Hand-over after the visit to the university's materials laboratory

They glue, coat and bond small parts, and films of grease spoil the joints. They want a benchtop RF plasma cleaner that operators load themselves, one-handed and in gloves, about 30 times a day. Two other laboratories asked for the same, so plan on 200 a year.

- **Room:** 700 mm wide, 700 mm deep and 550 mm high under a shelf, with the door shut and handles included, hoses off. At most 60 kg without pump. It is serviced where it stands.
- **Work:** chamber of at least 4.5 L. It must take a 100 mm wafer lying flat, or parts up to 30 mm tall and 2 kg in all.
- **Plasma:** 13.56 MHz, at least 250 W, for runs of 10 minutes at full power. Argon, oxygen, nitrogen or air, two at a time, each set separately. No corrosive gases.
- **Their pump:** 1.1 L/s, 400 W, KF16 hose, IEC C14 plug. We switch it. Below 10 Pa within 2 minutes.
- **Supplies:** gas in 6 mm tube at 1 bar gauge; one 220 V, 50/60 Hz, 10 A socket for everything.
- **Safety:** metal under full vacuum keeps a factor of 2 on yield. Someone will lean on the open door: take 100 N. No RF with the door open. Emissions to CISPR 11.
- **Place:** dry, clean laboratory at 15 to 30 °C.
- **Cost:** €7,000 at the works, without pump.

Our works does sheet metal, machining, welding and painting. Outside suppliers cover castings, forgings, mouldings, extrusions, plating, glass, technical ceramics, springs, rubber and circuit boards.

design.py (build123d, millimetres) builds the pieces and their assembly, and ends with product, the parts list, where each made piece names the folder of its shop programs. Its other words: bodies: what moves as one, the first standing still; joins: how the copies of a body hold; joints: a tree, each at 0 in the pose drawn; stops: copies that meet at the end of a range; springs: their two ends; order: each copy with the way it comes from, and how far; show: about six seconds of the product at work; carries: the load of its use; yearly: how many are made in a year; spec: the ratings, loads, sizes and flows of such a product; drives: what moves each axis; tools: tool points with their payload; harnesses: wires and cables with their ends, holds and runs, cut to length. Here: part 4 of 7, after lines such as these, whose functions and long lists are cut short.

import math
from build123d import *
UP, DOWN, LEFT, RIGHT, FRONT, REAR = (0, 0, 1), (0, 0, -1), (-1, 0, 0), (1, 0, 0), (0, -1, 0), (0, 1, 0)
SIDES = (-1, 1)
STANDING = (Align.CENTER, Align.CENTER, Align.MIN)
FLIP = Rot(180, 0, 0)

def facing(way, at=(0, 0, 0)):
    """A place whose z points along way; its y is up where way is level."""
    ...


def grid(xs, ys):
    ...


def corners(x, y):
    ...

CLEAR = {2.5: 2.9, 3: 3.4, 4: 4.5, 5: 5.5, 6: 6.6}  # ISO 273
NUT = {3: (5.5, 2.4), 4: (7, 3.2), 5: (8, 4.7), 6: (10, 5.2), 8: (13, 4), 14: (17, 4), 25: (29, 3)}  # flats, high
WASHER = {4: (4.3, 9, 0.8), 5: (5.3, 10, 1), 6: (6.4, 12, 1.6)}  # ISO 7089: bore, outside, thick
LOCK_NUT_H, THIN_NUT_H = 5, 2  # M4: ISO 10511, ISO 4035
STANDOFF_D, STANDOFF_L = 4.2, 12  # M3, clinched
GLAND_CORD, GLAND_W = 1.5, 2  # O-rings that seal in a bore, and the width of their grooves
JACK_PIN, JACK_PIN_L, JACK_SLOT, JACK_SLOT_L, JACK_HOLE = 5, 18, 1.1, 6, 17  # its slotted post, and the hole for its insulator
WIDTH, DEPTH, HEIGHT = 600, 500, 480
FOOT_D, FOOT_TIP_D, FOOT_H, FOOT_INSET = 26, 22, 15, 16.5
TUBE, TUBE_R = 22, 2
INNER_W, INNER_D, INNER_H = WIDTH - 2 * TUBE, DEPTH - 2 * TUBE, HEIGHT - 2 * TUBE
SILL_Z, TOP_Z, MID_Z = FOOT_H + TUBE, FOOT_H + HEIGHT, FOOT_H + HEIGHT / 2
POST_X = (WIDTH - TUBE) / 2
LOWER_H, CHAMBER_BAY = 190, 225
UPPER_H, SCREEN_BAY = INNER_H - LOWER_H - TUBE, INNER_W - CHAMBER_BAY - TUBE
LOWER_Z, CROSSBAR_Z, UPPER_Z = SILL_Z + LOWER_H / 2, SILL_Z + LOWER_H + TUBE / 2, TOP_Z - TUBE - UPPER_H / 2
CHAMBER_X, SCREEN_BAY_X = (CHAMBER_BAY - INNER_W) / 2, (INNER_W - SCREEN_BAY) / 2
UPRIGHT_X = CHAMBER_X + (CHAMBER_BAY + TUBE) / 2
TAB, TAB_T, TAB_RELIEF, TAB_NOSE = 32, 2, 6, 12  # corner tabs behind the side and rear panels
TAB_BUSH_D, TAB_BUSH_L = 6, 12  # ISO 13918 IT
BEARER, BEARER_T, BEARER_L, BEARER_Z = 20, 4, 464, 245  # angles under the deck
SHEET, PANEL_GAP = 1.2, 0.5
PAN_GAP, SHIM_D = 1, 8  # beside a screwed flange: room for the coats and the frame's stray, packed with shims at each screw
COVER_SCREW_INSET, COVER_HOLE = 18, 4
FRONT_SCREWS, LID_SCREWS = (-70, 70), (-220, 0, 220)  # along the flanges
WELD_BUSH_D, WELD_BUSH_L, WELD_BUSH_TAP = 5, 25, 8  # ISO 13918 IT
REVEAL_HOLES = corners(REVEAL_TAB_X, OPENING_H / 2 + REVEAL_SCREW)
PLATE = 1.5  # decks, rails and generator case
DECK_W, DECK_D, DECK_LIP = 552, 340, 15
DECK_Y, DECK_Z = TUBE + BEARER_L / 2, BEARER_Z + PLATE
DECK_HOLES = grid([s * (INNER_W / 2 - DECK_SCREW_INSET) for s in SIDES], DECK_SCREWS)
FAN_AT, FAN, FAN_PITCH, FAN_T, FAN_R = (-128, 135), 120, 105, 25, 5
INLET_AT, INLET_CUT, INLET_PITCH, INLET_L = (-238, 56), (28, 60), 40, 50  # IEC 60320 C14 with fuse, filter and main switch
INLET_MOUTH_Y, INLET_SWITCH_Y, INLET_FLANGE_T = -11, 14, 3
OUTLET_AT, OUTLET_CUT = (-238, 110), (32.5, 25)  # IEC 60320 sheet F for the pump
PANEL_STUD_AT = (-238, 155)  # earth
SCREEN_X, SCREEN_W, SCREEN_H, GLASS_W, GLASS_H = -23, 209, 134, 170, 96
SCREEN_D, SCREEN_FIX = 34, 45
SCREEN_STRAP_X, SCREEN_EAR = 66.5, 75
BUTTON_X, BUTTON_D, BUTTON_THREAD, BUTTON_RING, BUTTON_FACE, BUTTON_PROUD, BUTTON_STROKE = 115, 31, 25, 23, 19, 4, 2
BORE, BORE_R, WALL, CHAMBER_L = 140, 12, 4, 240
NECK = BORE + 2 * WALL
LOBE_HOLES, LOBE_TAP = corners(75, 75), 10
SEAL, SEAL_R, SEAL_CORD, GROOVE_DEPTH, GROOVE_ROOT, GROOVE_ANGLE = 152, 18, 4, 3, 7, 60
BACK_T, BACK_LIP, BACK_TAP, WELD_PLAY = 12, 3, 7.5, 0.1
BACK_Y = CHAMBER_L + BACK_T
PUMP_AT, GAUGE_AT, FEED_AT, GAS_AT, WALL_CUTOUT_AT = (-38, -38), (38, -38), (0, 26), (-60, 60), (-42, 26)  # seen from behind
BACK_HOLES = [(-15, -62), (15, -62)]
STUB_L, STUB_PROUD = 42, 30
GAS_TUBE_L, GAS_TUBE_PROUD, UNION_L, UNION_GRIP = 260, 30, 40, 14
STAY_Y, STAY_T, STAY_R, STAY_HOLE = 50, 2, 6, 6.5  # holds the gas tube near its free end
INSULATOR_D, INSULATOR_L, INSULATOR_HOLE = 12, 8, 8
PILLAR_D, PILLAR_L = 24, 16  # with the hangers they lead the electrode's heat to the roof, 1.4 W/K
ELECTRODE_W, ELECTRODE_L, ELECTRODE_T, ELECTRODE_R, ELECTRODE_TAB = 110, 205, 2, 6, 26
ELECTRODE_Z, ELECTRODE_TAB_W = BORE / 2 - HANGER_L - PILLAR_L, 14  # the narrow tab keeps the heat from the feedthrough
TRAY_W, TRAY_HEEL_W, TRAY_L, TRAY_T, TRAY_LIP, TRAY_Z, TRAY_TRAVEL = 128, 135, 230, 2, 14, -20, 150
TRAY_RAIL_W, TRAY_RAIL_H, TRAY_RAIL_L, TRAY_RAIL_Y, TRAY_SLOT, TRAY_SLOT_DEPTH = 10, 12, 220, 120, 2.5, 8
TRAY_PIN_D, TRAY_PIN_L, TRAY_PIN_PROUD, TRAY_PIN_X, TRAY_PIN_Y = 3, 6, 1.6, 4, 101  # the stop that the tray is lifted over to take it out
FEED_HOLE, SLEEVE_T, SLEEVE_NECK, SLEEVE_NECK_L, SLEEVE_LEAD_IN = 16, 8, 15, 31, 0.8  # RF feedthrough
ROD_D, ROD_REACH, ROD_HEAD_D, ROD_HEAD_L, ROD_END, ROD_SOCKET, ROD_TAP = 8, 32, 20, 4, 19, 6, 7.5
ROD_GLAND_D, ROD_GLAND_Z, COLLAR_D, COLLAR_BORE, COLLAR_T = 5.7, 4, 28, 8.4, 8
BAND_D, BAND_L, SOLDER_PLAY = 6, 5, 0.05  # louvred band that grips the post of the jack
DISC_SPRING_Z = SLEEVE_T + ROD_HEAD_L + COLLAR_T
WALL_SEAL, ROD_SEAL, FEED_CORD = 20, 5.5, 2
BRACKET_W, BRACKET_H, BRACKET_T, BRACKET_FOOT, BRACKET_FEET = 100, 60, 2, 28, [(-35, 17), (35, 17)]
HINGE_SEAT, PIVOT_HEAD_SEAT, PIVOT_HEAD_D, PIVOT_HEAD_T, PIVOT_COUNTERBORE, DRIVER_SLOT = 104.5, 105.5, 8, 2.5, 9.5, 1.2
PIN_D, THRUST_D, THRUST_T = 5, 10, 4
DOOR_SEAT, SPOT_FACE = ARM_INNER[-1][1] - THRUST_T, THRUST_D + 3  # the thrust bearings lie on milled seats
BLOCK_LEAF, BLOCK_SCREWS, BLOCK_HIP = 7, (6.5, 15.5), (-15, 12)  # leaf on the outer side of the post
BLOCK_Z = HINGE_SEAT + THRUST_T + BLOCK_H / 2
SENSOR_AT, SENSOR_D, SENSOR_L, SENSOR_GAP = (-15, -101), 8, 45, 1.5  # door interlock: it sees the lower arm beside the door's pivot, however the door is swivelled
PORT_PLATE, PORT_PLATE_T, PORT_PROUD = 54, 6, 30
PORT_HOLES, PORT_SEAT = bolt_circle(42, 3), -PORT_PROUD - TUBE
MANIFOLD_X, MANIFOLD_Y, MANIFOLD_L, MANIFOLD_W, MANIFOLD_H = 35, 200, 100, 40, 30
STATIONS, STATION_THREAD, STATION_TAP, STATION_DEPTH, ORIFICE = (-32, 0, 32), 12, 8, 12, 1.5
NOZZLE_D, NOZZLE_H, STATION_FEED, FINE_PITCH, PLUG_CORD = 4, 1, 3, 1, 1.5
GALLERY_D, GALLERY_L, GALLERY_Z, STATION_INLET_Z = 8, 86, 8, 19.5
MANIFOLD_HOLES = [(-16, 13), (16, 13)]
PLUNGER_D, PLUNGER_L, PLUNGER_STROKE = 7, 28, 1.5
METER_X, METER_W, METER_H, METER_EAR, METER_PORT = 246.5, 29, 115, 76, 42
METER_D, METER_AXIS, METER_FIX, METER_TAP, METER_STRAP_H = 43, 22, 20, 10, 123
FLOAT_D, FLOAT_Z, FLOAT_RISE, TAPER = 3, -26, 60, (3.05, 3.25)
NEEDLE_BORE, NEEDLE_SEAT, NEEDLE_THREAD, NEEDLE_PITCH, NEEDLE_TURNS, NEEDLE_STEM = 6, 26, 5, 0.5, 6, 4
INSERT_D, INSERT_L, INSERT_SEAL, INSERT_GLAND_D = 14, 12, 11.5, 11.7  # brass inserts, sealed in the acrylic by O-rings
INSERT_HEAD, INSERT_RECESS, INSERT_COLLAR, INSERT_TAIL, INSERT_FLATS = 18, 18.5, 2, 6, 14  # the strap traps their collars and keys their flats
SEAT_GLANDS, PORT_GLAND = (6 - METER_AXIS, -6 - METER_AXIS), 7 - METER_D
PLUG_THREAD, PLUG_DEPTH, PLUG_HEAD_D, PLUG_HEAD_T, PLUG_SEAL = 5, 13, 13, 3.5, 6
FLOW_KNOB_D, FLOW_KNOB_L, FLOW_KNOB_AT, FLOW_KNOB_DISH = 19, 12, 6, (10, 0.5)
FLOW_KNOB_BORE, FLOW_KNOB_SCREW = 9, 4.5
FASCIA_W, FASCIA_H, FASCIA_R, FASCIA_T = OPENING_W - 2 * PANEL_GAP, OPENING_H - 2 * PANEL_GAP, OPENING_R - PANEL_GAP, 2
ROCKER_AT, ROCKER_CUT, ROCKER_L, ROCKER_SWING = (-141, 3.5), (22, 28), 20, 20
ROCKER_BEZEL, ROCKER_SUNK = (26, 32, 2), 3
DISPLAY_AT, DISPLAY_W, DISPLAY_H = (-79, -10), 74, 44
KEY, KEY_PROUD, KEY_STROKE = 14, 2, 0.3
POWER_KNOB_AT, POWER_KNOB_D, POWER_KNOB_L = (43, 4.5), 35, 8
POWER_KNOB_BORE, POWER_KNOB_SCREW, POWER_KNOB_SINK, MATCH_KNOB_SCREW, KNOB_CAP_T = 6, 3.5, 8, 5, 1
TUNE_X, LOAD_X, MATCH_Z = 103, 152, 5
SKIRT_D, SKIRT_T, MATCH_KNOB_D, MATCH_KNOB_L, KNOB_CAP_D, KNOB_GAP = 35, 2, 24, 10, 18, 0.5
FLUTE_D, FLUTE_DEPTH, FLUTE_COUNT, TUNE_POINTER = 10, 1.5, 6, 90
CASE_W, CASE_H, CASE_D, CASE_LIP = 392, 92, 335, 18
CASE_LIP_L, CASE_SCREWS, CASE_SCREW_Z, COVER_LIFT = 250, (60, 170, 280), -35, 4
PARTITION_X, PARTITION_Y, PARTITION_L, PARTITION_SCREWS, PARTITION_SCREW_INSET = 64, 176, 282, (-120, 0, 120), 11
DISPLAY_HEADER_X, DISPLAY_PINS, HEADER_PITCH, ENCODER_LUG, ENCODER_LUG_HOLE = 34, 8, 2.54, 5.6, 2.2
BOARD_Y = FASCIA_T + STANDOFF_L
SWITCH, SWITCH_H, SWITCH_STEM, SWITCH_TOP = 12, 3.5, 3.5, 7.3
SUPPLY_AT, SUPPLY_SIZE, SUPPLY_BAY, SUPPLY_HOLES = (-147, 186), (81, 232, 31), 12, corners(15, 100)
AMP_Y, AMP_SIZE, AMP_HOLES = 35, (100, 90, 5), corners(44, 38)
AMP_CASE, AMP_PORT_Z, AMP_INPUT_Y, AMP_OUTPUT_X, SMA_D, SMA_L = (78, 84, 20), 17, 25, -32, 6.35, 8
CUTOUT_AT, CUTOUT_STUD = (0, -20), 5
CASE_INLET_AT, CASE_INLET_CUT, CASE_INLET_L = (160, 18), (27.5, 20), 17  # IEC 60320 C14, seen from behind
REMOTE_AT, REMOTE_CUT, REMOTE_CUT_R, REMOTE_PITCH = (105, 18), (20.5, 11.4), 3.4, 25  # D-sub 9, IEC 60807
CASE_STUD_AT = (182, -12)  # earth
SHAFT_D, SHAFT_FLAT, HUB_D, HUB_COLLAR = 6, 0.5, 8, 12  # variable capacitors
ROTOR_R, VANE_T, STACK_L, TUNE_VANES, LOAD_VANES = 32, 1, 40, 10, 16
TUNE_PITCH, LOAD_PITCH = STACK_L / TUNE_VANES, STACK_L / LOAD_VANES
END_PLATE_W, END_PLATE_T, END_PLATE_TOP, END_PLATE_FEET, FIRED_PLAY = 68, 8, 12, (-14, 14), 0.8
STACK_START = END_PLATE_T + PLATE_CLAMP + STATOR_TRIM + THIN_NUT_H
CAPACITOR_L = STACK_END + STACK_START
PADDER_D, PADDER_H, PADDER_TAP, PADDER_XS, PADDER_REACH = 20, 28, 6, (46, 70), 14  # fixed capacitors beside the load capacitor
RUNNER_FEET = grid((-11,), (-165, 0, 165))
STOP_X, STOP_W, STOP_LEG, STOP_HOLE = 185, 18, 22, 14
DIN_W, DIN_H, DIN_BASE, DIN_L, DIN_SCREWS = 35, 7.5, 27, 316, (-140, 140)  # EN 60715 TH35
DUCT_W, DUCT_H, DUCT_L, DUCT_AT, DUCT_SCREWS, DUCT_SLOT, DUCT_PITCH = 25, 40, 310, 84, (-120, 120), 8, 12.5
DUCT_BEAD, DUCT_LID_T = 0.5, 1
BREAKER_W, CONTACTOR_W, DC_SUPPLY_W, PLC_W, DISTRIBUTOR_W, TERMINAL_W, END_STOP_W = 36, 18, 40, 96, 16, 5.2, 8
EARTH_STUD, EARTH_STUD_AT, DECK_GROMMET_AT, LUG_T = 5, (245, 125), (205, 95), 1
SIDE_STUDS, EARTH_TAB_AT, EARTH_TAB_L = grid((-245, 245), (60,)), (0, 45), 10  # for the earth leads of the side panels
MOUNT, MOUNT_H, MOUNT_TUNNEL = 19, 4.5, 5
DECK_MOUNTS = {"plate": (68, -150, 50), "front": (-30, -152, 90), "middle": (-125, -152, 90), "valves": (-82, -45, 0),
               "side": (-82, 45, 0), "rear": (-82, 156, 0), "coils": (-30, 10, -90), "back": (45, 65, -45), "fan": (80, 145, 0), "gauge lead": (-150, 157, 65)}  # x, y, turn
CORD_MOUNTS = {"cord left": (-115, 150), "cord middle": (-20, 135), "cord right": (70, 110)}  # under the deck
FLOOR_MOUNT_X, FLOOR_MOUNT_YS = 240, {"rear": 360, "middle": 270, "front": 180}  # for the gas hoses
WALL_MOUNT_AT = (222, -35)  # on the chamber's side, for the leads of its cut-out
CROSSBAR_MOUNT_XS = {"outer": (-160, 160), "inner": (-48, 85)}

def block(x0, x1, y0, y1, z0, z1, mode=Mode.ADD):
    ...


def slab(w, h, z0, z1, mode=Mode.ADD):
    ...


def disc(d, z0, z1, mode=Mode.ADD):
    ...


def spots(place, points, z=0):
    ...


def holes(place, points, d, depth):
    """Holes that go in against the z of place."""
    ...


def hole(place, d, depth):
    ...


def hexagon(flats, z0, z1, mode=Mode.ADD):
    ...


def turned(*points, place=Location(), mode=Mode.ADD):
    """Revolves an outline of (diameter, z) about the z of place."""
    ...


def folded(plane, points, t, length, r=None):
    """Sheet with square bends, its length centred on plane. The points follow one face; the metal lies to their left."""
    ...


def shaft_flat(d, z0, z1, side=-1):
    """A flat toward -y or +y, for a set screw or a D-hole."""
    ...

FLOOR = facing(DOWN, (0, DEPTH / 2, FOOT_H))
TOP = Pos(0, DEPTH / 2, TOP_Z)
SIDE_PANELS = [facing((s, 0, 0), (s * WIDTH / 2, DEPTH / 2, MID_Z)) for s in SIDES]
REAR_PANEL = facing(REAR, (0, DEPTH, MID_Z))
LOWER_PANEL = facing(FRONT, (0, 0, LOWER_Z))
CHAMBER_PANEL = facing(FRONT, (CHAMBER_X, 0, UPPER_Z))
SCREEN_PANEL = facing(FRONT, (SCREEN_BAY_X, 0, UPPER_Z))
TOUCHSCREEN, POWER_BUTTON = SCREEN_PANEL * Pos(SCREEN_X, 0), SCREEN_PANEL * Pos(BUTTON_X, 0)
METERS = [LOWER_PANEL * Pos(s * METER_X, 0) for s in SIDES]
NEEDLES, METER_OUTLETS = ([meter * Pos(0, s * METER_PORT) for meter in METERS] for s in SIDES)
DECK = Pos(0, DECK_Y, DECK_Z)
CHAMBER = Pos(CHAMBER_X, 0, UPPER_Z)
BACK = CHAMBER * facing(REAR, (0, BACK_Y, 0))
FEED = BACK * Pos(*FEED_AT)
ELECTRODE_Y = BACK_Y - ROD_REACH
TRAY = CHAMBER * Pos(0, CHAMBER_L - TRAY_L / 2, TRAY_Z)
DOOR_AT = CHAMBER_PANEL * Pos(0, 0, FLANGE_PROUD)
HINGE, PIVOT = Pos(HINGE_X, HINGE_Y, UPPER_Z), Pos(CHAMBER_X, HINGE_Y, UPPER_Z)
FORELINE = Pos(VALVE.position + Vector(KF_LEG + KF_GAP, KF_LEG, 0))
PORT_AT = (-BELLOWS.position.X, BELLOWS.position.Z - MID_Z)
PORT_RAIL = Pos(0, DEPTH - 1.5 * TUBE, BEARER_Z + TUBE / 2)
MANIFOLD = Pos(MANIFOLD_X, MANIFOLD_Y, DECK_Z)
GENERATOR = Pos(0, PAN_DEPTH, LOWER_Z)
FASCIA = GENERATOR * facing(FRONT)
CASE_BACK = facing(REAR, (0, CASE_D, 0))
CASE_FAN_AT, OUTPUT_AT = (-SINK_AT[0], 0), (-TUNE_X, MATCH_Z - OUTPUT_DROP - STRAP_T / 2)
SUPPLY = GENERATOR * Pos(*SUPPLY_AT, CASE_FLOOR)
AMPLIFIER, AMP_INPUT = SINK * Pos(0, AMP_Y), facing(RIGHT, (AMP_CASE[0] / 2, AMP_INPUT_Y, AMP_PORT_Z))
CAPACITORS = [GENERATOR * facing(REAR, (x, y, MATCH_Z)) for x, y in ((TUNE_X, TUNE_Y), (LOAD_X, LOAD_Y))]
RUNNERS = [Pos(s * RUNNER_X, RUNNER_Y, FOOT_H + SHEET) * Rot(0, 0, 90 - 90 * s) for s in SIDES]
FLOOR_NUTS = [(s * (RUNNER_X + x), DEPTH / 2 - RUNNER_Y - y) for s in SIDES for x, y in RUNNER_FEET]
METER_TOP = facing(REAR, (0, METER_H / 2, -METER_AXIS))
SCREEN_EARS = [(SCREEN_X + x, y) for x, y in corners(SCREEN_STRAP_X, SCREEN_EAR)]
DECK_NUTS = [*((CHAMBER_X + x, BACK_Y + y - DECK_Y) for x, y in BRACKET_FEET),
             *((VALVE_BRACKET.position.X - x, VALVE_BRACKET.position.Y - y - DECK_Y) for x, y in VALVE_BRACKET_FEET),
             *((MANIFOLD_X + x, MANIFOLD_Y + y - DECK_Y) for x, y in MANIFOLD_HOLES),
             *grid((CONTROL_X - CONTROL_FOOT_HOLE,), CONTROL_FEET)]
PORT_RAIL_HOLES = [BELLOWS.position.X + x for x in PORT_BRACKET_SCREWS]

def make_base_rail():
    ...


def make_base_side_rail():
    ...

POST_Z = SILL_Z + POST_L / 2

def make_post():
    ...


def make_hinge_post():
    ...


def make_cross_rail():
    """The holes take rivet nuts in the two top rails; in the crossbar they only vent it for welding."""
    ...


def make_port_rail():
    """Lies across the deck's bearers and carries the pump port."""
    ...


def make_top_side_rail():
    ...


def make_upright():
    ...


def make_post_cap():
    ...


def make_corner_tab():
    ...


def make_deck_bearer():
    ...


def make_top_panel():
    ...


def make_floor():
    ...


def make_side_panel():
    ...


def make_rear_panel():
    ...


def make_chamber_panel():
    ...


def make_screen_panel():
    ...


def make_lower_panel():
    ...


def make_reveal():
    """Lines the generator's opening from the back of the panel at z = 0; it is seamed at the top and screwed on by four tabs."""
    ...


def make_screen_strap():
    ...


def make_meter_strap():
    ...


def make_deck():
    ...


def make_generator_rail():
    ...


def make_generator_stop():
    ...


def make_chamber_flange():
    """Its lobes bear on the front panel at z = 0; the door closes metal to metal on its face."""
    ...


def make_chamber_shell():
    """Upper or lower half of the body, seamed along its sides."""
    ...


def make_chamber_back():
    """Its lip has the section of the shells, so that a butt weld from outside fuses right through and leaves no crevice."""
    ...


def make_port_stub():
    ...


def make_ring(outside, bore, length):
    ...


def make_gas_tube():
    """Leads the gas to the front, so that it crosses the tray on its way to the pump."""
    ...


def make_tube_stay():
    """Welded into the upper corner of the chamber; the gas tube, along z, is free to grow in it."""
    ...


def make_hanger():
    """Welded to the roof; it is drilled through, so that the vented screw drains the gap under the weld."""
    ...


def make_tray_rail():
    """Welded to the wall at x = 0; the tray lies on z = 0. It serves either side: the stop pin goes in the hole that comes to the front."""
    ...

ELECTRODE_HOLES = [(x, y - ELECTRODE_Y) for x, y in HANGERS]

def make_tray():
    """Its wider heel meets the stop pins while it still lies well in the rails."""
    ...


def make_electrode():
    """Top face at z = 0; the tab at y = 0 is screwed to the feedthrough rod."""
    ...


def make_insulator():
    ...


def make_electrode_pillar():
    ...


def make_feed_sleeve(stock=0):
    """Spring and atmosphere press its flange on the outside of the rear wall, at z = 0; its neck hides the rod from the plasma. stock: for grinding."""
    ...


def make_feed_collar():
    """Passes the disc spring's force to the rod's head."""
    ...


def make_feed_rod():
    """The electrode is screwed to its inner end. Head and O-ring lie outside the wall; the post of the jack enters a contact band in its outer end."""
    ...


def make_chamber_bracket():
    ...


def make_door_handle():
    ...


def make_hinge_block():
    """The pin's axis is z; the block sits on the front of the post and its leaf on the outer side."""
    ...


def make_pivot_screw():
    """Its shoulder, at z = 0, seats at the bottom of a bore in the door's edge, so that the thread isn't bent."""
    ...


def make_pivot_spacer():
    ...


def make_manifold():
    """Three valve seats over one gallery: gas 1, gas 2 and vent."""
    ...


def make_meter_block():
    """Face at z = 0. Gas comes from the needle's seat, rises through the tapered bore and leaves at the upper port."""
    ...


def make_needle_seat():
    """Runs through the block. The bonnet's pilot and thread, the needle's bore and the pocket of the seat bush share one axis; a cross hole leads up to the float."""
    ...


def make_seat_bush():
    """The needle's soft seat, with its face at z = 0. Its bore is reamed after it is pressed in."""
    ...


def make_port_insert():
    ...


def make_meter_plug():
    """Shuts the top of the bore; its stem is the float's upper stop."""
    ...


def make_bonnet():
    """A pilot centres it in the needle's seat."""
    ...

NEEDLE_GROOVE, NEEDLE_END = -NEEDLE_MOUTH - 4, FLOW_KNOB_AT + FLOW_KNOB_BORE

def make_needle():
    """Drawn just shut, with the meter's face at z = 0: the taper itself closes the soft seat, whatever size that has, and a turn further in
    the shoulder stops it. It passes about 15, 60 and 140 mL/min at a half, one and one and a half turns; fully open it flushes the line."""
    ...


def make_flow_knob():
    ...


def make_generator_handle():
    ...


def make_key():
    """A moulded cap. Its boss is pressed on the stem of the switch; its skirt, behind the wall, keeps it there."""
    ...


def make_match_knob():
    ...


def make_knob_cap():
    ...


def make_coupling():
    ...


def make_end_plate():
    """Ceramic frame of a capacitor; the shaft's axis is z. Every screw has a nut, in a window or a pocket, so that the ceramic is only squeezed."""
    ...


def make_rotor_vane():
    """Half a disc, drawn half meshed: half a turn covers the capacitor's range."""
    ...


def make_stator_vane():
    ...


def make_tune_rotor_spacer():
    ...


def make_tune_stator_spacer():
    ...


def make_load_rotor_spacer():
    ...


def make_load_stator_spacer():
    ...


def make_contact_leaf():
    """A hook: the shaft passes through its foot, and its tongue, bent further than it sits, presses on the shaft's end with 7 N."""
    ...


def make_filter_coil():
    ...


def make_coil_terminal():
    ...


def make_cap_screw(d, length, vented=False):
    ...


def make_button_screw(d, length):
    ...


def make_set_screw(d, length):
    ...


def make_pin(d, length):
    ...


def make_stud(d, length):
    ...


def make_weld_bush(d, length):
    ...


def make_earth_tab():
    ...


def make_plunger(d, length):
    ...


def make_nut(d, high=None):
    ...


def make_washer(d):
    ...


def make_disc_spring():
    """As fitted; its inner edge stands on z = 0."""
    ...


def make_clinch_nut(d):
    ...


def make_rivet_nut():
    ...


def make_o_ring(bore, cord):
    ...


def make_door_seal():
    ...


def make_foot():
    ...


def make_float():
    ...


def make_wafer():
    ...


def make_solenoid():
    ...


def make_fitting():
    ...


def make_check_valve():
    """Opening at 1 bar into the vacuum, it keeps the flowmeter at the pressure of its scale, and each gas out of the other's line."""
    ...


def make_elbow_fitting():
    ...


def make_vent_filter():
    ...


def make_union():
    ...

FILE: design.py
def make_touchscreen():
    with BuildPart() as screen:
        with BuildSketch():
            RectangleRounded(SCREEN_W, SCREEN_H, 1)
        extrude(amount=-6)
        slab(SCREEN_W - 17, SCREEN_H - 12, -SCREEN_D, -6)
        slab(GLASS_W, GLASS_H, -1.5, 0, Mode.SUBTRACT)
        holes(Pos(0, 0, -SCREEN_D) * FLIP, corners(SCREEN_STRAP_X, SCREEN_FIX), 4, 8)
    return screen.part


def make_glass(w, h):
    with BuildPart() as glass:
        slab(w, h, -1.5, 0)
    return glass.part


def make_button_body():
    with BuildPart() as body:
        turned((0, -36), (20, -36), (20, -20), (BUTTON_THREAD, -20), (BUTTON_THREAD, 0), (BUTTON_D, 0), (BUTTON_D, 1), (BUTTON_RING + 2, BUTTON_PROUD),
               (BUTTON_RING, BUTTON_PROUD), (BUTTON_RING, 0), (BUTTON_FACE + 0.2, 0), (BUTTON_FACE + 0.2, -8 - BUTTON_STROKE), (0, -8 - BUTTON_STROKE))
    return body.part


def snap_body(cut, depth, panel):
    """The body of a snap-in unit, with a barb on its upper and lower side that catches behind the panel."""
    w, h = cut[0] - 0.2, cut[1] - 0.2
    slab(w, h, -depth, 0)
    with BuildSketch(Plane.YZ) as barbs:
        Polygon((-h / 2 - 0.6, -panel), (-h / 2, -panel - 5), (h / 2, -panel - 5), (h / 2 + 0.6, -panel), align=None)
    extrude(barbs.sketch, amount=4, both=True)


def rocker_well(face):
    """The room for a rocker, and the seats of its pins."""
    with Locations(face):
        slab(20.2, 25.6, -12, 0, Mode.SUBTRACT)
    hole(face * facing(RIGHT, (10.6, 0, -ROCKER_SUNK)), 3.1, 21.2)


def make_rocker_body():
    with BuildPart() as body:
        slab(*ROCKER_BEZEL[:2], 0, ROCKER_BEZEL[2])
        snap_body(ROCKER_CUT, ROCKER_L, FASCIA_T)
        rocker_well(Pos(0, 0, ROCKER_BEZEL[2]))
    return body.part


def make_rocker():
    with BuildPart() as rocker:
        with BuildSketch(Plane.YZ):
            Polygon((-13, -3), (13, -3), (13, 5.5), (0, 4), (-13, 5.5), align=None)
            Circle(12.6, mode=Mode.INTERSECT)
        extrude(amount=10, both=True)
        with Locations(facing(RIGHT)):
            disc(3, -10.5, 10.5)
    return rocker.part


IEC_PINS = [(-7, -2), (0, 2), (7, -2)]


def c14_mouth(top, y=0):
    with BuildSketch(Plane((0, y, top))) as mouth:
        Polygon((-12.3, -8.3), (12.3, -8.3), (12.3, 3.5), (7.5, 8.3), (-7.5, 8.3), (-12.3, 3.5), align=None)
        with Locations(*IEC_PINS):
            Rectangle(2, 4, mode=Mode.SUBTRACT)
    extrude(mouth.sketch, amount=-17, mode=Mode.SUBTRACT)


def make_mains_inlet():
    w, h = INLET_CUT
    with BuildPart() as inlet:
        with BuildSketch():
            RectangleRounded(w + 3, h + 3, 2)
            SlotCenterToCenter(INLET_PITCH, 10)
        extrude(amount=INLET_FLANGE_T)
        slab(w - 0.6, h - 0.6, -INLET_L, 0)
        c14_mouth(INLET_FLANGE_T, INLET_MOUTH_Y)
        block(-11, 11, 1 - h / 2, 8 - h / 2, 0, INLET_FLANGE_T + 1)  # fuse drawer
        rocker_well(Pos(0, INLET_SWITCH_Y, INLET_FLANGE_T))
        holes(Pos(0, 0, INLET_FLANGE_T), [(s * INLET_PITCH / 2, 0) for s in SIDES], CLEAR[3], INLET_FLANGE_T)
    return inlet.part


def make_generator_inlet():
    with BuildPart() as inlet:
        slab(CASE_INLET_CUT[0] + 3, CASE_INLET_CUT[1] + 3, 0, 2.5)
        snap_body(CASE_INLET_CUT, CASE_INLET_L, PLATE)
        c14_mouth(2.5)
    return inlet.part


def make_pump_outlet():
    with BuildPart() as outlet:
        slab(OUTLET_CUT[0] + 3, OUTLET_CUT[1] + 3, 0, 2)
        snap_body(OUTLET_CUT, 22, SHEET)
        with BuildSketch(Plane.XY.offset(2)):
            RectangleRounded(29, 21.5, 3)
            RectangleRounded(23, 15.5, 3, mode=Mode.SUBTRACT)
            with Locations(*IEC_PINS):
                Rectangle(2.5, 5)
        extrude(amount=-17, mode=Mode.SUBTRACT)
    return outlet.part


def make_remote_socket():
    """Its flange lies behind the wall, at z = 0."""
    with BuildPart() as socket:
        slab(31, 12.5, -5, 0)
        with BuildSketch(Plane.XY.offset(-9)):
            RectangleRounded(16.4, 8, 2.5)
        extrude(amount=15)
        holes(Pos(), [(s * REMOTE_PITCH / 2, 0) for s in SIDES], 3, 5)
    return socket.part


def make_fan_frame(size, pitch):
    with BuildPart() as frame:
        with BuildSketch():
            RectangleRounded(size, size, FAN_R)
            Circle(size / 2 - 2, mode=Mode.SUBTRACT)
        extrude(amount=-FAN_T)
        disc(size / 3, -3, 0)
        for angle in (45, 135):
            with Locations(Rot(0, 0, angle)):
                slab(size, 4, -3, 0)
        disc(8, -18, 0)
        holes(Pos(), corners(pitch / 2, pitch / 2), CLEAR[4], FAN_T)
    return frame.part


def make_fan_rotor(size):
    with BuildPart() as rotor:
        with Locations(*[Rot(0, 0, 360 * k / 7) * Pos(0.3 * size, 0, -14) * Rot(40, 0, 0) for k in range(7)]):
            Box(0.3 * size, 0.2 * size, 1.2)
        disc(0.38 * size, 1 - FAN_T, -4)
        disc(8.1, -18, 0, Mode.SUBTRACT)
    return rotor.part


def make_display():
    with BuildPart() as display:
        with BuildSketch():
            RectangleRounded(DISPLAY_W, DISPLAY_H, 0.5)
        extrude(amount=-8)
        slab(DISPLAY_W - 3, DISPLAY_H - 3, -1.5, 0, Mode.SUBTRACT)
        with Locations(*[(s * DISPLAY_HEADER_X, 0) for s in SIDES]):
            slab(HEADER_PITCH, DISPLAY_PINS * HEADER_PITCH, -BOARD_Y, -8)  # pin headers
    return display.part


def make_switch_body():
    with BuildPart() as body:
        slab(SWITCH, SWITCH, 0, SWITCH_H)
        disc(7, 0.7, SWITCH_H, Mode.SUBTRACT)
    return body.part


def make_switch_stem():
    with BuildPart() as stem:
        disc(6.9, 0.7 + KEY_STROKE, SWITCH_H + 0.5)
        disc(SWITCH_STEM, SWITCH_H, SWITCH_TOP)
    return stem.part


def make_encoder_body():
    with BuildPart() as body:
        slab(12, 12, 0, 6.5)
        disc(7, 6.5, BOARD_Y - 1)
        disc(SHAFT_D + 0.05, 2, BOARD_Y, Mode.SUBTRACT)
    return body.part


def make_encoder_shaft():
    end = BOARD_Y + KNOB_GAP + POWER_KNOB_BORE
    with BuildPart() as shaft:
        disc(SHAFT_D - 0.03, 2, end)
        shaft_flat(SHAFT_D, BOARD_Y, end)
    return shaft.part


def make_rf_supply():
    with BuildPart() as supply:
        Box(*SUPPLY_SIZE, align=STANDING)
        for s in SIDES:
            block(-32, 32, s * SUPPLY_SIZE[1] / 2, s * (SUPPLY_SIZE[1] / 2 - SUPPLY_BAY), 16, SUPPLY_SIZE[2], Mode.SUBTRACT)  # terminal bays
        holes(FLIP, SUPPLY_HOLES, 3, 6)
    return supply.part


def make_amplifier():
    w, l, t = AMP_SIZE
    with BuildPart() as amplifier:
        slab(w, l, 0, t)
        slab(*AMP_CASE[:2], t, t + AMP_CASE[2])
        with Locations(AMP_INPUT):
            disc(SMA_D, 0, SMA_L)  # SMA jack
        holes(Pos(0, 0, t), AMP_HOLES, CLEAR[3], t)
    return amplifier.part


def make_padder():
    with BuildPart() as padder:
        disc(PADDER_D, 4, PADDER_H - 4)
        fillet(padder.edges().filter_by(GeomType.CIRCLE), 3)
        hexagon(9, 0, PADDER_H)
        for face in (FLIP, Pos(0, 0, PADDER_H)):
            hole(face, 4, PADDER_TAP)
    return padder.part


def make_cutout():
    with BuildPart() as cutout:
        disc(3, -CUTOUT_STUD, 0)
        hexagon(14, 0, 3)
        disc(14, 3, 12)
    return cutout.part


def make_tie_mount():
    """The bundle lies along y; the tie goes through the tunnel."""
    with BuildPart() as mount:
        with BuildSketch():
            RectangleRounded(MOUNT, MOUNT, 2)
        extrude(amount=1.5)
        slab(5, 8, 0, MOUNT_H)
        slab(MOUNT, MOUNT_TUNNEL, 1.5, MOUNT_H - 1.2, Mode.SUBTRACT)
    return mount.part


def make_din_rail():
    w, b = DIN_W / 2, DIN_BASE / 2
    with BuildPart() as rail:
        folded(Plane.YZ, [(-w, DIN_H - 1), (-b, DIN_H - 1), (-b, 0), (b, 0), (b, DIN_H - 1), (w, DIN_H - 1)], 1, DIN_L, 0.5)
        holes(Pos(0, 0, 1), grid(DIN_SCREWS, (0,)), CLEAR[4], 1)
    return rail.part


RAIL_UNIT_H, RAIL_UNIT_SHOULDER, RAIL_UNIT_NOSE, TERMINAL_H = 90, 50, 45, 48


def make_rail_unit(w, depth, poles, h=RAIL_UNIT_H, shoulder=RAIL_UNIT_SHOULDER, lever=False):
    """A unit that clips on the top-hat rail, with a row of screw terminals above and below."""
    with BuildPart() as unit:
        slab(w, h, 3, shoulder)
        slab(w, min(RAIL_UNIT_NOSE, h - 30), shoulder, depth)
        slab(w, DIN_W + 0.1, DIN_H - 1, DIN_H, Mode.SUBTRACT)
        slab(w, DIN_W - 1.2, 3, DIN_H, Mode.SUBTRACT)
        if poles:
            holes(Pos(0, 0, shoulder), grid([(k - (poles - 1) / 2) * w / poles for k in range(poles)], (8 - h / 2, h / 2 - 8)), 3.5, 6)
        if lever:
            block(3 - w / 2, w / 2 - 3, 2, 8, depth, depth + 9)
    return unit.part


def make_duct():
    with BuildPart() as duct:
        slab(DUCT_L, DUCT_W, 0, DUCT_H)
        slab(DUCT_L, DUCT_W + 2 * DUCT_BEAD, DUCT_H - PLATE, DUCT_H)
        slab(DUCT_L, DUCT_W - 3, PLATE, DUCT_H, Mode.SUBTRACT)
        with GridLocations(DUCT_PITCH, 0, 23, 1):
            slab(DUCT_SLOT, DUCT_W, 10, DUCT_H, Mode.SUBTRACT)
        holes(Pos(0, 0, PLATE), grid(DUCT_SCREWS, (0,)), CLEAR[4], PLATE)
    return duct.part


def make_duct_lid():
    """Snaps over the beads on the duct's fingers."""
    with BuildPart() as lid:
        slab(DUCT_L, DUCT_W + 2 * (DUCT_BEAD + DUCT_LID_T), -2 * PLATE, DUCT_LID_T)
        slab(DUCT_L, DUCT_W + 2 * DUCT_BEAD, -PLATE, 0, Mode.SUBTRACT)
        slab(DUCT_L, DUCT_W, -2 * PLATE, 0, Mode.SUBTRACT)
    return lid.part


# Places of repeated copies

BOARD = FASCIA * Pos(0, 0, -BOARD_Y)
MATCH_KNOBS = [FASCIA * Pos(x, MATCH_Z, KNOB_GAP) * Rot(0, 0, pointer) for x, pointer in ((TUNE_X, TUNE_POINTER), (LOAD_X, 0))]
POWER_KNOB = FASCIA * Pos(*POWER_KNOB_AT, KNOB_GAP)
ROCKER = FASCIA * Pos(*ROCKER_AT, ROCKER_BEZEL[2] - ROCKER_SUNK)
MAINS_INLET = REAR_PANEL * Pos(*INLET_AT)
MAIN_SWITCH = MAINS_INLET * Pos(0, INLET_SWITCH_Y, INLET_FLANGE_T - ROCKER_SUNK)
GENERATOR_BACK = GENERATOR * CASE_BACK
FANS = [REAR_PANEL * Pos(*FAN_AT, -SHEET), GENERATOR_BACK * Pos(*CASE_FAN_AT, -PLATE)]
METER_TOPS = [meter * METER_TOP for meter in METERS]
METER_PORTS = [meter * Pos(0, s * METER_PORT, -METER_D - INSERT_TAIL) * FLIP for meter in METERS for s in SIDES]
FLOATS = [meter * Pos(0, FLOAT_Z, -METER_AXIS) for meter in METERS]

STATION_TOPS = spots(MANIFOLD, grid(STATIONS, (0,)), MANIFOLD_H)
STATION_INLETS = [MANIFOLD * facing(FRONT, (x, -MANIFOLD_W / 2, STATION_INLET_Z)) for x in STATIONS]
MANIFOLD_OUTLET = MANIFOLD * facing(LEFT, (-MANIFOLD_L / 2, 0, GALLERY_Z))
UNION = BACK * Pos(*GAS_AT, GAS_TUBE_PROUD - UNION_GRIP)
PUMP_PORT = REAR_PANEL * Pos(*PORT_AT, PORT_PROUD)
PORT_BRACKET = PUMP_PORT * Pos(0, 0, PORT_SEAT)
DOOR_SENSOR = CHAMBER_PANEL * Pos(*SENSOR_AT)
ELECTRODE = CHAMBER * Pos(0, ELECTRODE_Y, ELECTRODE_Z)
BRACKET = Pos(CHAMBER_X, BACK_Y, DECK_Z)
STOPS = [GENERATOR * Pos(s * STOP_X, CASE_D, -CASE_H / 2) for s in SIDES]
HINGE_BLOCKS = [HINGE * Pos(0, 0, s * BLOCK_Z) for s in SIDES]
LID_FIXINGS = [lid * facing((0, -s, 0), (x, s * INNER_D / 2, -TUBE / 2)) for lid in (FLOOR, TOP) for s in SIDES for x in LID_SCREWS]
FRONT_FIXINGS = [panel * facing((-s, 0, 0), (s * w / 2, y, -TUBE / 2))
                 for s in SIDES for panel, w in ((LOWER_PANEL, INNER_W), (CHAMBER_PANEL, CHAMBER_BAY), (SCREEN_PANEL, SCREEN_BAY)) for y in FRONT_SCREWS]
HINGE_FIXINGS = [facing(LEFT, (-WIDTH / 2, y, UPPER_Z + s * BLOCK_Z)) for s in SIDES for y in BLOCK_SCREWS]
PORT_FIXINGS = [PORT_RAIL * facing(REAR, (x, TUBE / 2, 0)) for x in PORT_RAIL_HOLES]
RIVET_NUTS = LID_FIXINGS + FRONT_FIXINGS + HINGE_FIXINGS + PORT_FIXINGS
THRUST_BEARINGS = [HINGE * Pos(0, 0, -HINGE_SEAT - THRUST_T), PIVOT * Pos(0, 0, -DOOR_SEAT - THRUST_T)]
TABS = [panel * Pos(sx * w / 2, sy * INNER_H / 2, -SHEET - TAB_BUSH_L - TAB_T) * Rot(0, 0, 90 * k)
        for panel, w in zip((*SIDE_PANELS, REAR_PANEL), (INNER_D, INNER_D, INNER_W)) for k, (sx, sy) in enumerate(((-1, -1), (1, -1), (1, 1), (-1, 1)))]
CASE_SIDES = [GENERATOR * facing((s, 0, 0), (s * CASE_W / 2, y, CASE_SCREW_Z)) for s in SIDES for y in CASE_SCREWS]
EARTH_STUDS = [DECK * Pos(*EARTH_STUD_AT), REAR_PANEL * Pos(*PANEL_STUD_AT, -SHEET) * FLIP, GENERATOR_BACK * Pos(*CASE_STUD_AT, -PLATE) * FLIP,
               *spots(DECK, SIDE_STUDS)]
EARTH_TABS = [panel * Pos(*EARTH_TAB_AT, -SHEET) * FLIP for panel in SIDE_PANELS]
TURN_BACK = Rot(0, 180, 0)
PLATE_FACES = [TURN_BACK, Pos(0, 0, END_PLATE_T), Pos(0, 0, CAPACITOR_L - END_PLATE_T) * TURN_BACK, Pos(0, 0, CAPACITOR_L)]  # of a capacitor, from front to rear
MOUNTS = {  # what each is stuck on, and where
    **{f"{name} {side}": ("RF supply-1", SUPPLY * Pos(x, y, SUPPLY_SIZE[2])) for name, x in (("mains", -5), ("48 V", 28)) for side, y in (("rear", 45), ("front", -50))},
    **{f"drive {side}": ("Partition-1", GENERATOR * facing(LEFT, (PARTITION_X - PLATE, y, 8)) * Rot(0, 0, 90)) for side, y in (("front", 100), ("rear", 205))},
    **{name: ("Deck-1", DECK * Pos(x, y) * Rot(0, 0, turn)) for name, (x, y, turn) in DECK_MOUNTS.items()},
    **{name: ("Deck-1", DECK * Pos(*at, -PLATE) * FLIP * Rot(0, 0, -90)) for name, at in CORD_MOUNTS.items()},
    **{f"floor {side} {k}": ("Floor-1", Pos(s * FLOOR_MOUNT_X, y, FOOT_H + SHEET)) for k, s in enumerate(SIDES, 1) for side, y in FLOOR_MOUNT_YS.items()},
    **{f"crossbar {side} {k}": ("Cross rail-1", facing(REAR, (x, TUBE, CROSSBAR_Z)) * Rot(0, 0, 90)) for side, xs in CROSSBAR_MOUNT_XS.items() for k, x in enumerate(xs, 1)},
    "chamber": ("Chamber shell-1", CHAMBER * facing(RIGHT, (NECK / 2, *WALL_MOUNT_AT))),
}


def under(place, points, z):
    return [spot * FLIP for spot in spots(place, points, z)]


def standing_tube(x, y, z):
    """An upright tube, its tapped side toward the middle of the cabinet."""
    return Location(Plane((x, y, z), x_dir=UP, z_dir=REAR if x < 0 else FRONT))


def stacked(k, points, stator, spacers=False):
    """The vanes of the k-th capacitor's stator or rotor, or the spacers between them."""
    vanes, pitch = ((TUNE_VANES, TUNE_PITCH), (LOAD_VANES, LOAD_PITCH))[k]
    first = STACK_START + (0 if stator else pitch / 2) + VANE_T * spacers
    return [spot for n in range(vanes + stator - spacers) for spot in spots(CAPACITORS[k], points, first + n * pitch)]


def set_screw_at(place, z, radius, length, side=-1):
    return place * facing((0, side, 0), (0, side * (radius + length), z))


if __name__ == "__main__":
    base_rail, base_side_rail, post, cross_rail, top_side_rail = make_base_rail(), make_base_side_rail(), make_post(), make_cross_rail(), make_top_side_rail()
    post_cap, corner_tab, deck_bearer, side_panel = make_post_cap(), make_corner_tab(), make_deck_bearer(), make_side_panel()
    generator_rail, generator_stop, screen_strap, meter_strap = make_generator_rail(), make_generator_stop(), make_screen_strap(), make_meter_strap()
    meter_block, meter_plug, bonnet, needle, flow_knob = make_meter_block(), make_meter_plug(), make_bonnet(), make_needle(), make_flow_knob()
    shell, port_stub, hanger, tray_rail, insulator = make_chamber_shell(), make_port_stub(), make_hanger(), make_tray_rail(), make_insulator()
    door_handle, hinge_block, pivot_screw, pivot_spacer = make_door_handle(), make_hinge_block(), make_pivot_screw(), make_pivot_spacer()
    generator_handle, key, match_knob, knob_cap, coupling = make_generator_handle(), make_key(), make_match_knob(), make_knob_cap(), make_coupling()
    end_plate, rotor_vane, stator_vane, contact_leaf, coil_terminal = make_end_plate(), make_rotor_vane(), make_stator_vane(), make_contact_leaf(), make_coil_terminal()
    tune_rotor_spacer, tune_stator_spacer, filter_coil = make_tune_rotor_spacer(), make_tune_stator_spacer(), make_filter_coil()
    load_rotor_spacer, load_stator_spacer = make_load_rotor_spacer(), make_load_stator_spacer()
    m25x6, m3x6, m3x8, m3x10, m3x12, m4x6, m4x8, m4x10 = (make_button_screw(*size) for size in ((2.5, 6), (3, 6), (3, 8), (3, 10), (3, 12), (4, 6), (4, 8), (4, 10)))
    m4x12, thin_nut4, shim = make_button_screw(4, 12), make_nut(4, THIN_NUT_H), make_ring(SHIM_D, 4.1, PAN_GAP)
    cap_m4x8, cap_m4x10, cap_m4x16, cap_m4x35 = (make_cap_screw(4, length) for length in (8, 10, 16, 35))
    clinch25, clinch3, clinch4, nut4, nut8, set_m3 = make_clinch_nut(2.5), make_clinch_nut(3), make_clinch_nut(4), make_nut(4), make_nut(8), make_set_screw(3, 4)
    standoff, fitting, duct, terminal = make_ring(STANDOFF_D, 3, STANDOFF_L), make_fitting(), make_duct(), make_rail_unit(TERMINAL_W, 47, 1, TERMINAL_H, 40)

    assembly = Compound(children=[
        *[Pos(0, DEPTH / 2 + s * (DEPTH - TUBE) / 2, SILL_Z - TUBE / 2) * Rot(0, 0, 90 + 90 * s) * base_rail for s in SIDES],  # Base rail
        *[Pos(s * POST_X, DEPTH / 2, SILL_Z - TUBE / 2) * Rot(0, 0, 90 * s) * base_side_rail for s in SIDES],  # Base side rail
        standing_tube(-POST_X, TUBE / 2, POST_Z) * make_hinge_post(),  # Hinge post-1
        *[standing_tube(s * POST_X, y, POST_Z) * post for s, y in ((1, TUBE / 2), (-1, DEPTH - TUBE / 2), (1, DEPTH - TUBE / 2))],  # Post
        Pos(0, TUBE / 2, CROSSBAR_Z) * cross_rail,  # Cross rail-1
        *[Pos(0, DEPTH / 2 + s * (DEPTH - TUBE) / 2, TOP_Z - TUBE / 2) * Rot(0, 0, 90 + 90 * s) * cross_rail for s in SIDES],  # Cross rail
        *[Pos(s * POST_X, DEPTH / 2, TOP_Z - TUBE / 2) * Rot(0, 0, 90 * s) * top_side_rail for s in SIDES],  # Top side rail
        standing_tube(UPRIGHT_X, TUBE / 2, UPPER_Z) * make_upright(),  # Upright-1
        *[place * post_cap for place in spots(TOP, corners(POST_X, (DEPTH - TUBE) / 2))],  # Post cap
        *[place * corner_tab for place in TABS],  # Corner tab
        *[place * Pos(COVER_SCREW_INSET, COVER_SCREW_INSET, TAB_T) * make_weld_bush(TAB_BUSH_D, TAB_BUSH_L) for place in TABS],  # Tab standoff
        *[Pos(s * INNER_W / 2, DECK_Y, BEARER_Z) * Rot(0, 0, 90 + 90 * s) * deck_bearer for s in SIDES],  # Deck bearer
        PORT_RAIL * make_port_rail(),  # Port rail-1
        *[PORT_RAIL * facing((s, 0, 0), (s * DECK_W / 2, 0, 0)) * post_cap for s in SIDES],  # Post cap
        *[place * make_rivet_nut() for place in RIVET_NUTS],  # Rivet nut
        *[place * make_stud(6, 8) for place in spots(FLOOR, corners(WIDTH / 2 - FOOT_INSET, DEPTH / 2 - FOOT_INSET))],  # Foot stud
        *[place * make_foot() for place in under(FLOOR, corners(WIDTH / 2 - FOOT_INSET, DEPTH / 2 - FOOT_INSET), FOOT_H)],  # Foot

        FLOOR * make_floor(),  # Floor-1
        TOP * make_top_panel(),  # Top panel-1
        *[place * shim for place in LID_FIXINGS],  # Lid shim
        *[place * Pos(0, 0, PAN_GAP + SHEET) * m4x12 for place in LID_FIXINGS],  # Lid screw
        *[place * side_panel for place in SIDE_PANELS],  # Side panel
        *[place * make_earth_tab() for place in EARTH_TABS],  # Earth tab
        REAR_PANEL * make_rear_panel(),  # Rear panel-1
        *[place * Pos(COVER_SCREW_INSET, COVER_SCREW_INSET, TAB_T + TAB_BUSH_L + SHEET) * m3x8 for place in TABS],  # Panel screw
        LOWER_PANEL * make_lower_panel(),  # Lower panel-1
        *[place * make_weld_bush(WELD_BUSH_D, WELD_BUSH_L) for place in under(LOWER_PANEL, REVEAL_HOLES, -SHEET)],  # Weld bush
        LOWER_PANEL * Pos(0, 0, -SHEET) * make_reveal(),  # Reveal-1
        *[place * m3x6 for place in under(LOWER_PANEL, REVEAL_HOLES, -WELD_BUSH_L - 2 * SHEET)],  # Reveal screw
        CHAMBER_PANEL * make_chamber_panel(),  # Chamber panel-1
        SCREEN_PANEL * make_screen_panel(),  # Screen panel-1
        *[place * shim for place in FRONT_FIXINGS],  # Front shim
        *[place * Pos(0, 0, PAN_GAP + SHEET) * m4x12 for place in FRONT_FIXINGS],  # Front screw
        *[place * clinch4 for place in spots(FLOOR, FLOOR_NUTS)],  # Floor nut
        *[place * generator_rail for place in RUNNERS],  # Generator rail
        *[place * m4x6 for runner in RUNNERS for place in spots(runner, RUNNER_FEET, PLATE)],  # Rail screw
        *[place * Pos(0, STOP_HOLE, -PLATE) * FLIP * clinch4 for place in STOPS],  # Rail nut
        *[place * generator_stop for place in STOPS],  # Generator stop
        *[place * seat * m4x8 for seat in (Pos(0, STOP_HOLE, BRACKET_T), facing(REAR, (0, BRACKET_T, STOP_HOLE))) for place in STOPS],  # Stop screw
        DECK * make_deck(),  # Deck-1
        *[place * m4x6 for place in spots(DECK, DECK_HOLES)],  # Deck screw
        *[place * clinch4 for place in under(DECK, DECK_NUTS, -PLATE)],  # Deck nut
        *[place * Pos(0, 0, -t) * make_stud(EARTH_STUD, 16) for place, t in zip(EARTH_STUDS, (PLATE, SHEET, PLATE, PLATE, PLATE))],  # Earth stud
        *[place * make_washer(5) for place in EARTH_STUDS],  # Earth washer
        *[place * Pos(0, 0, WASHER[5][2] + z) * make_nut(5) for z in (0, NUT[5][1] + LUG_T) for place in EARTH_STUDS],  # Earth nut

        TOUCHSCREEN * make_touchscreen(),  # Touchscreen-1
        TOUCHSCREEN * make_glass(GLASS_W, GLASS_H),  # Touchscreen glass-1
        *[TOUCHSCREEN * Pos(s * SCREEN_STRAP_X, 0) * screen_strap for s in SIDES],  # Screen strap
        *[place * meter_strap for place in METERS],  # Meter strap
        *[place * clinch25 for place in under(SCREEN_PANEL, SCREEN_EARS, -2 * SHEET) + under(LOWER_PANEL, corners(METER_X, METER_EAR), -2 * SHEET)],  # Ear nut
        *[place * m25x6 for place in spots(SCREEN_PANEL, SCREEN_EARS) + spots(LOWER_PANEL, corners(METER_X, METER_EAR))],  # Ear screw
        *[place * m4x8 for place in under(TOUCHSCREEN, corners(SCREEN_STRAP_X, SCREEN_FIX), -SCREEN_D - SHEET)],  # Strap screw
        *[place * m4x10 for place in under(LOWER_PANEL, corners(METER_X, METER_FIX), -METER_D - SHEET)],  # Meter screw
        POWER_BUTTON * make_button_body(),  # Power switch-1
        POWER_BUTTON * make_ring(BUTTON_RING, BUTTON_FACE + 0.2, BUTTON_PROUD),  # Power lamp ring-1
        POWER_BUTTON * Pos(0, 0, -8) * make_plunger(BUTTON_FACE, 8 + BUTTON_PROUD),  # Power button-1
        POWER_BUTTON * Pos(0, 0, -SHEET) * FLIP * make_nut(25),  # Power switch nut-1

        *[place * meter_block for place in METERS],  # Flowmeter block
        *[place * make_needle_seat() for place in NEEDLES],  # Needle seat
        *[place * Pos(0, 0, -NEEDLE_SEAT) * make_seat_bush() for place in NEEDLES],  # Seat bush
        *[place * make_port_insert() for place in METER_OUTLETS],  # Port insert
        *[place * Pos(0, 0, z) * make_o_ring(INSERT_SEAL, GLAND_CORD) for place in NEEDLES for z in SEAT_GLANDS],  # Seat O-ring
        *[place * Pos(0, 0, PORT_GLAND) * make_o_ring(INSERT_SEAL, GLAND_CORD) for place in METER_OUTLETS],  # Insert O-ring
        *[place * make_float() for place in FLOATS],  # Float
        *[place * meter_plug for place in METER_TOPS],  # Flowmeter plug
        *[place * Pos(0, 0, -PLUG_CORD / 4) * make_o_ring(PLUG_SEAL, PLUG_CORD) for place in METER_TOPS],  # Plug O-ring
        *[place * bonnet for place in NEEDLES],  # Bonnet
        *[place * needle for place in NEEDLES],  # Needle
        *[place * Pos(0, 0, NEEDLE_GROOVE) * make_o_ring(3.5, 1.5) for place in NEEDLES],  # Needle O-ring
        *[place * Pos(0, 0, FLOW_KNOB_AT) * flow_knob for place in NEEDLES],  # Flow knob
        *[set_screw_at(place, FLOW_KNOB_AT + FLOW_KNOB_SCREW, NEEDLE_STEM / 2 - SHAFT_FLAT, 4) * set_m3 for place in NEEDLES],  # Flow knob screw
        *[place * fitting for place in (*METER_PORTS[::2], MANIFOLD_OUTLET)],  # Hose fitting
        *[place * make_check_valve() for place in STATION_INLETS[:2]],  # Check valve
        *[place * make_elbow_fitting() for place in METER_PORTS[1::2]],  # Elbow fitting
        MANIFOLD * make_manifold(),  # Manifold-1
        *[place * cap_m4x35 for place in spots(MANIFOLD, MANIFOLD_HOLES, MANIFOLD_H)],  # Manifold screw
        *[place * Pos(0, 0, -PLUG_CORD / 4) * make_o_ring(STATION_THREAD, PLUG_CORD) for place in STATION_TOPS],  # Solenoid O-ring
        *[place * make_solenoid() for place in STATION_TOPS],  # Solenoid
        *[place * Pos(0, 0, -STATION_DEPTH) * make_plunger(PLUNGER_D, PLUNGER_L) for place in STATION_TOPS],  # Solenoid plunger
        STATION_INLETS[2] * make_vent_filter(),  # Vent filter-1

        CHAMBER_PANEL * make_chamber_flange(),  # Chamber flange-1
        *[CHAMBER * Pos(0, (CHAMBER_L - BACK_LIP) / 2) * Rot(0, angle, 0) * shell for angle in (0, 180)],  # Chamber shell
        BACK * make_chamber_back(),  # Chamber back-1
        *[place * port_stub for place in (*spots(BACK, (PUMP_AT, GAUGE_AT), STUB_PROUD), FORELINE * facing(LEFT))],  # Port stub
        BACK * Pos(*GAS_AT, GAS_TUBE_PROUD - GAS_TUBE_L) * make_gas_tube(),  # Gas tube-1
        CHAMBER * facing(FRONT, (-GAS_AT[0], STAY_Y, GAS_AT[1])) * make_tube_stay(),  # Tube stay-1
        UNION * make_union(),  # Gas union-1
        *[place * hanger for place in spots(ELECTRODE, ELECTRODE_HOLES, PILLAR_L)],  # Hanger
        *[CHAMBER * Pos(s * BORE / 2, TRAY_RAIL_Y, TRAY_Z) * Rot(0, 0, 90 + 90 * s) * tray_rail for s in SIDES],  # Tray rail
        *[CHAMBER * Pos(s * (BORE / 2 - TRAY_PIN_X), TRAY_RAIL_Y - TRAY_PIN_Y, TRAY_Z + TRAY_PIN_PROUD) * FLIP * make_pin(TRAY_PIN_D, TRAY_PIN_L) for s in SIDES],  # Tray stop
        *[place * make_cap_screw(5, 10) for place in under(CHAMBER_PANEL, LOBE_HOLES, -SHEET)],  # Flange screw
        DOOR_AT * Pos(0, 0, SEAL_CORD / 2 - GROOVE_DEPTH) * make_door_seal(),  # Door O-ring-1
        BRACKET * make_chamber_bracket(),  # Chamber bracket-1
        *[place * cap_m4x8 for place in spots(BRACKET, BRACKET_FEET, BRACKET_T) + spots(BACK, BACK_HOLES, BRACKET_T)],  # Bracket screw
        TRAY * make_tray(),  # Tray-1
        TRAY * Pos(0, -TRAY_L / 8, TRAY_T) * make_wafer(),  # Wafer-1
        ELECTRODE * make_electrode(),  # Electrode-1
        *[place * make_electrode_pillar() for place in spots(ELECTRODE, ELECTRODE_HOLES)],  # Electrode pillar
        *[place * insulator for place in under(ELECTRODE, ELECTRODE_HOLES, -ELECTRODE_T)],  # Insulator
        *[place * make_cap_screw(4, 35, vented=True) for place in under(ELECTRODE, ELECTRODE_HOLES, -ELECTRODE_T - INSULATOR_L)],  # Hanger screw
        FEED * Pos(0, 0, ELECTRODE_Y - ELECTRODE_T - BACK_Y) * FLIP * make_cap_screw(4, 8, vented=True),  # Electrode screw-1
        FEED * make_feed_sleeve(),  # Feedthrough sleeve-1
        FEED * Pos(0, 0, -FEED_CORD / 4) * make_o_ring(WALL_SEAL, FEED_CORD),  # Sleeve O-ring-1
        FEED * Pos(0, 0, ROD_GLAND_Z) * make_o_ring(ROD_SEAL, GLAND_CORD),  # Rod O-ring-1
        FEED * make_feed_rod(),  # Feedthrough rod-1
        FEED * Pos(0, 0, ROD_END - ROD_SOCKET) * make_ring(BAND_D - SOLDER_PLAY, JACK_PIN, BAND_L),  # Contact band-1
        FEED * Pos(0, 0, SLEEVE_T + ROD_HEAD_L) * make_feed_collar(),  # Feedthrough collar-1
        FEED * Pos(0, 0, DISC_SPRING_Z) * make_disc_spring(),  # Disc spring-1
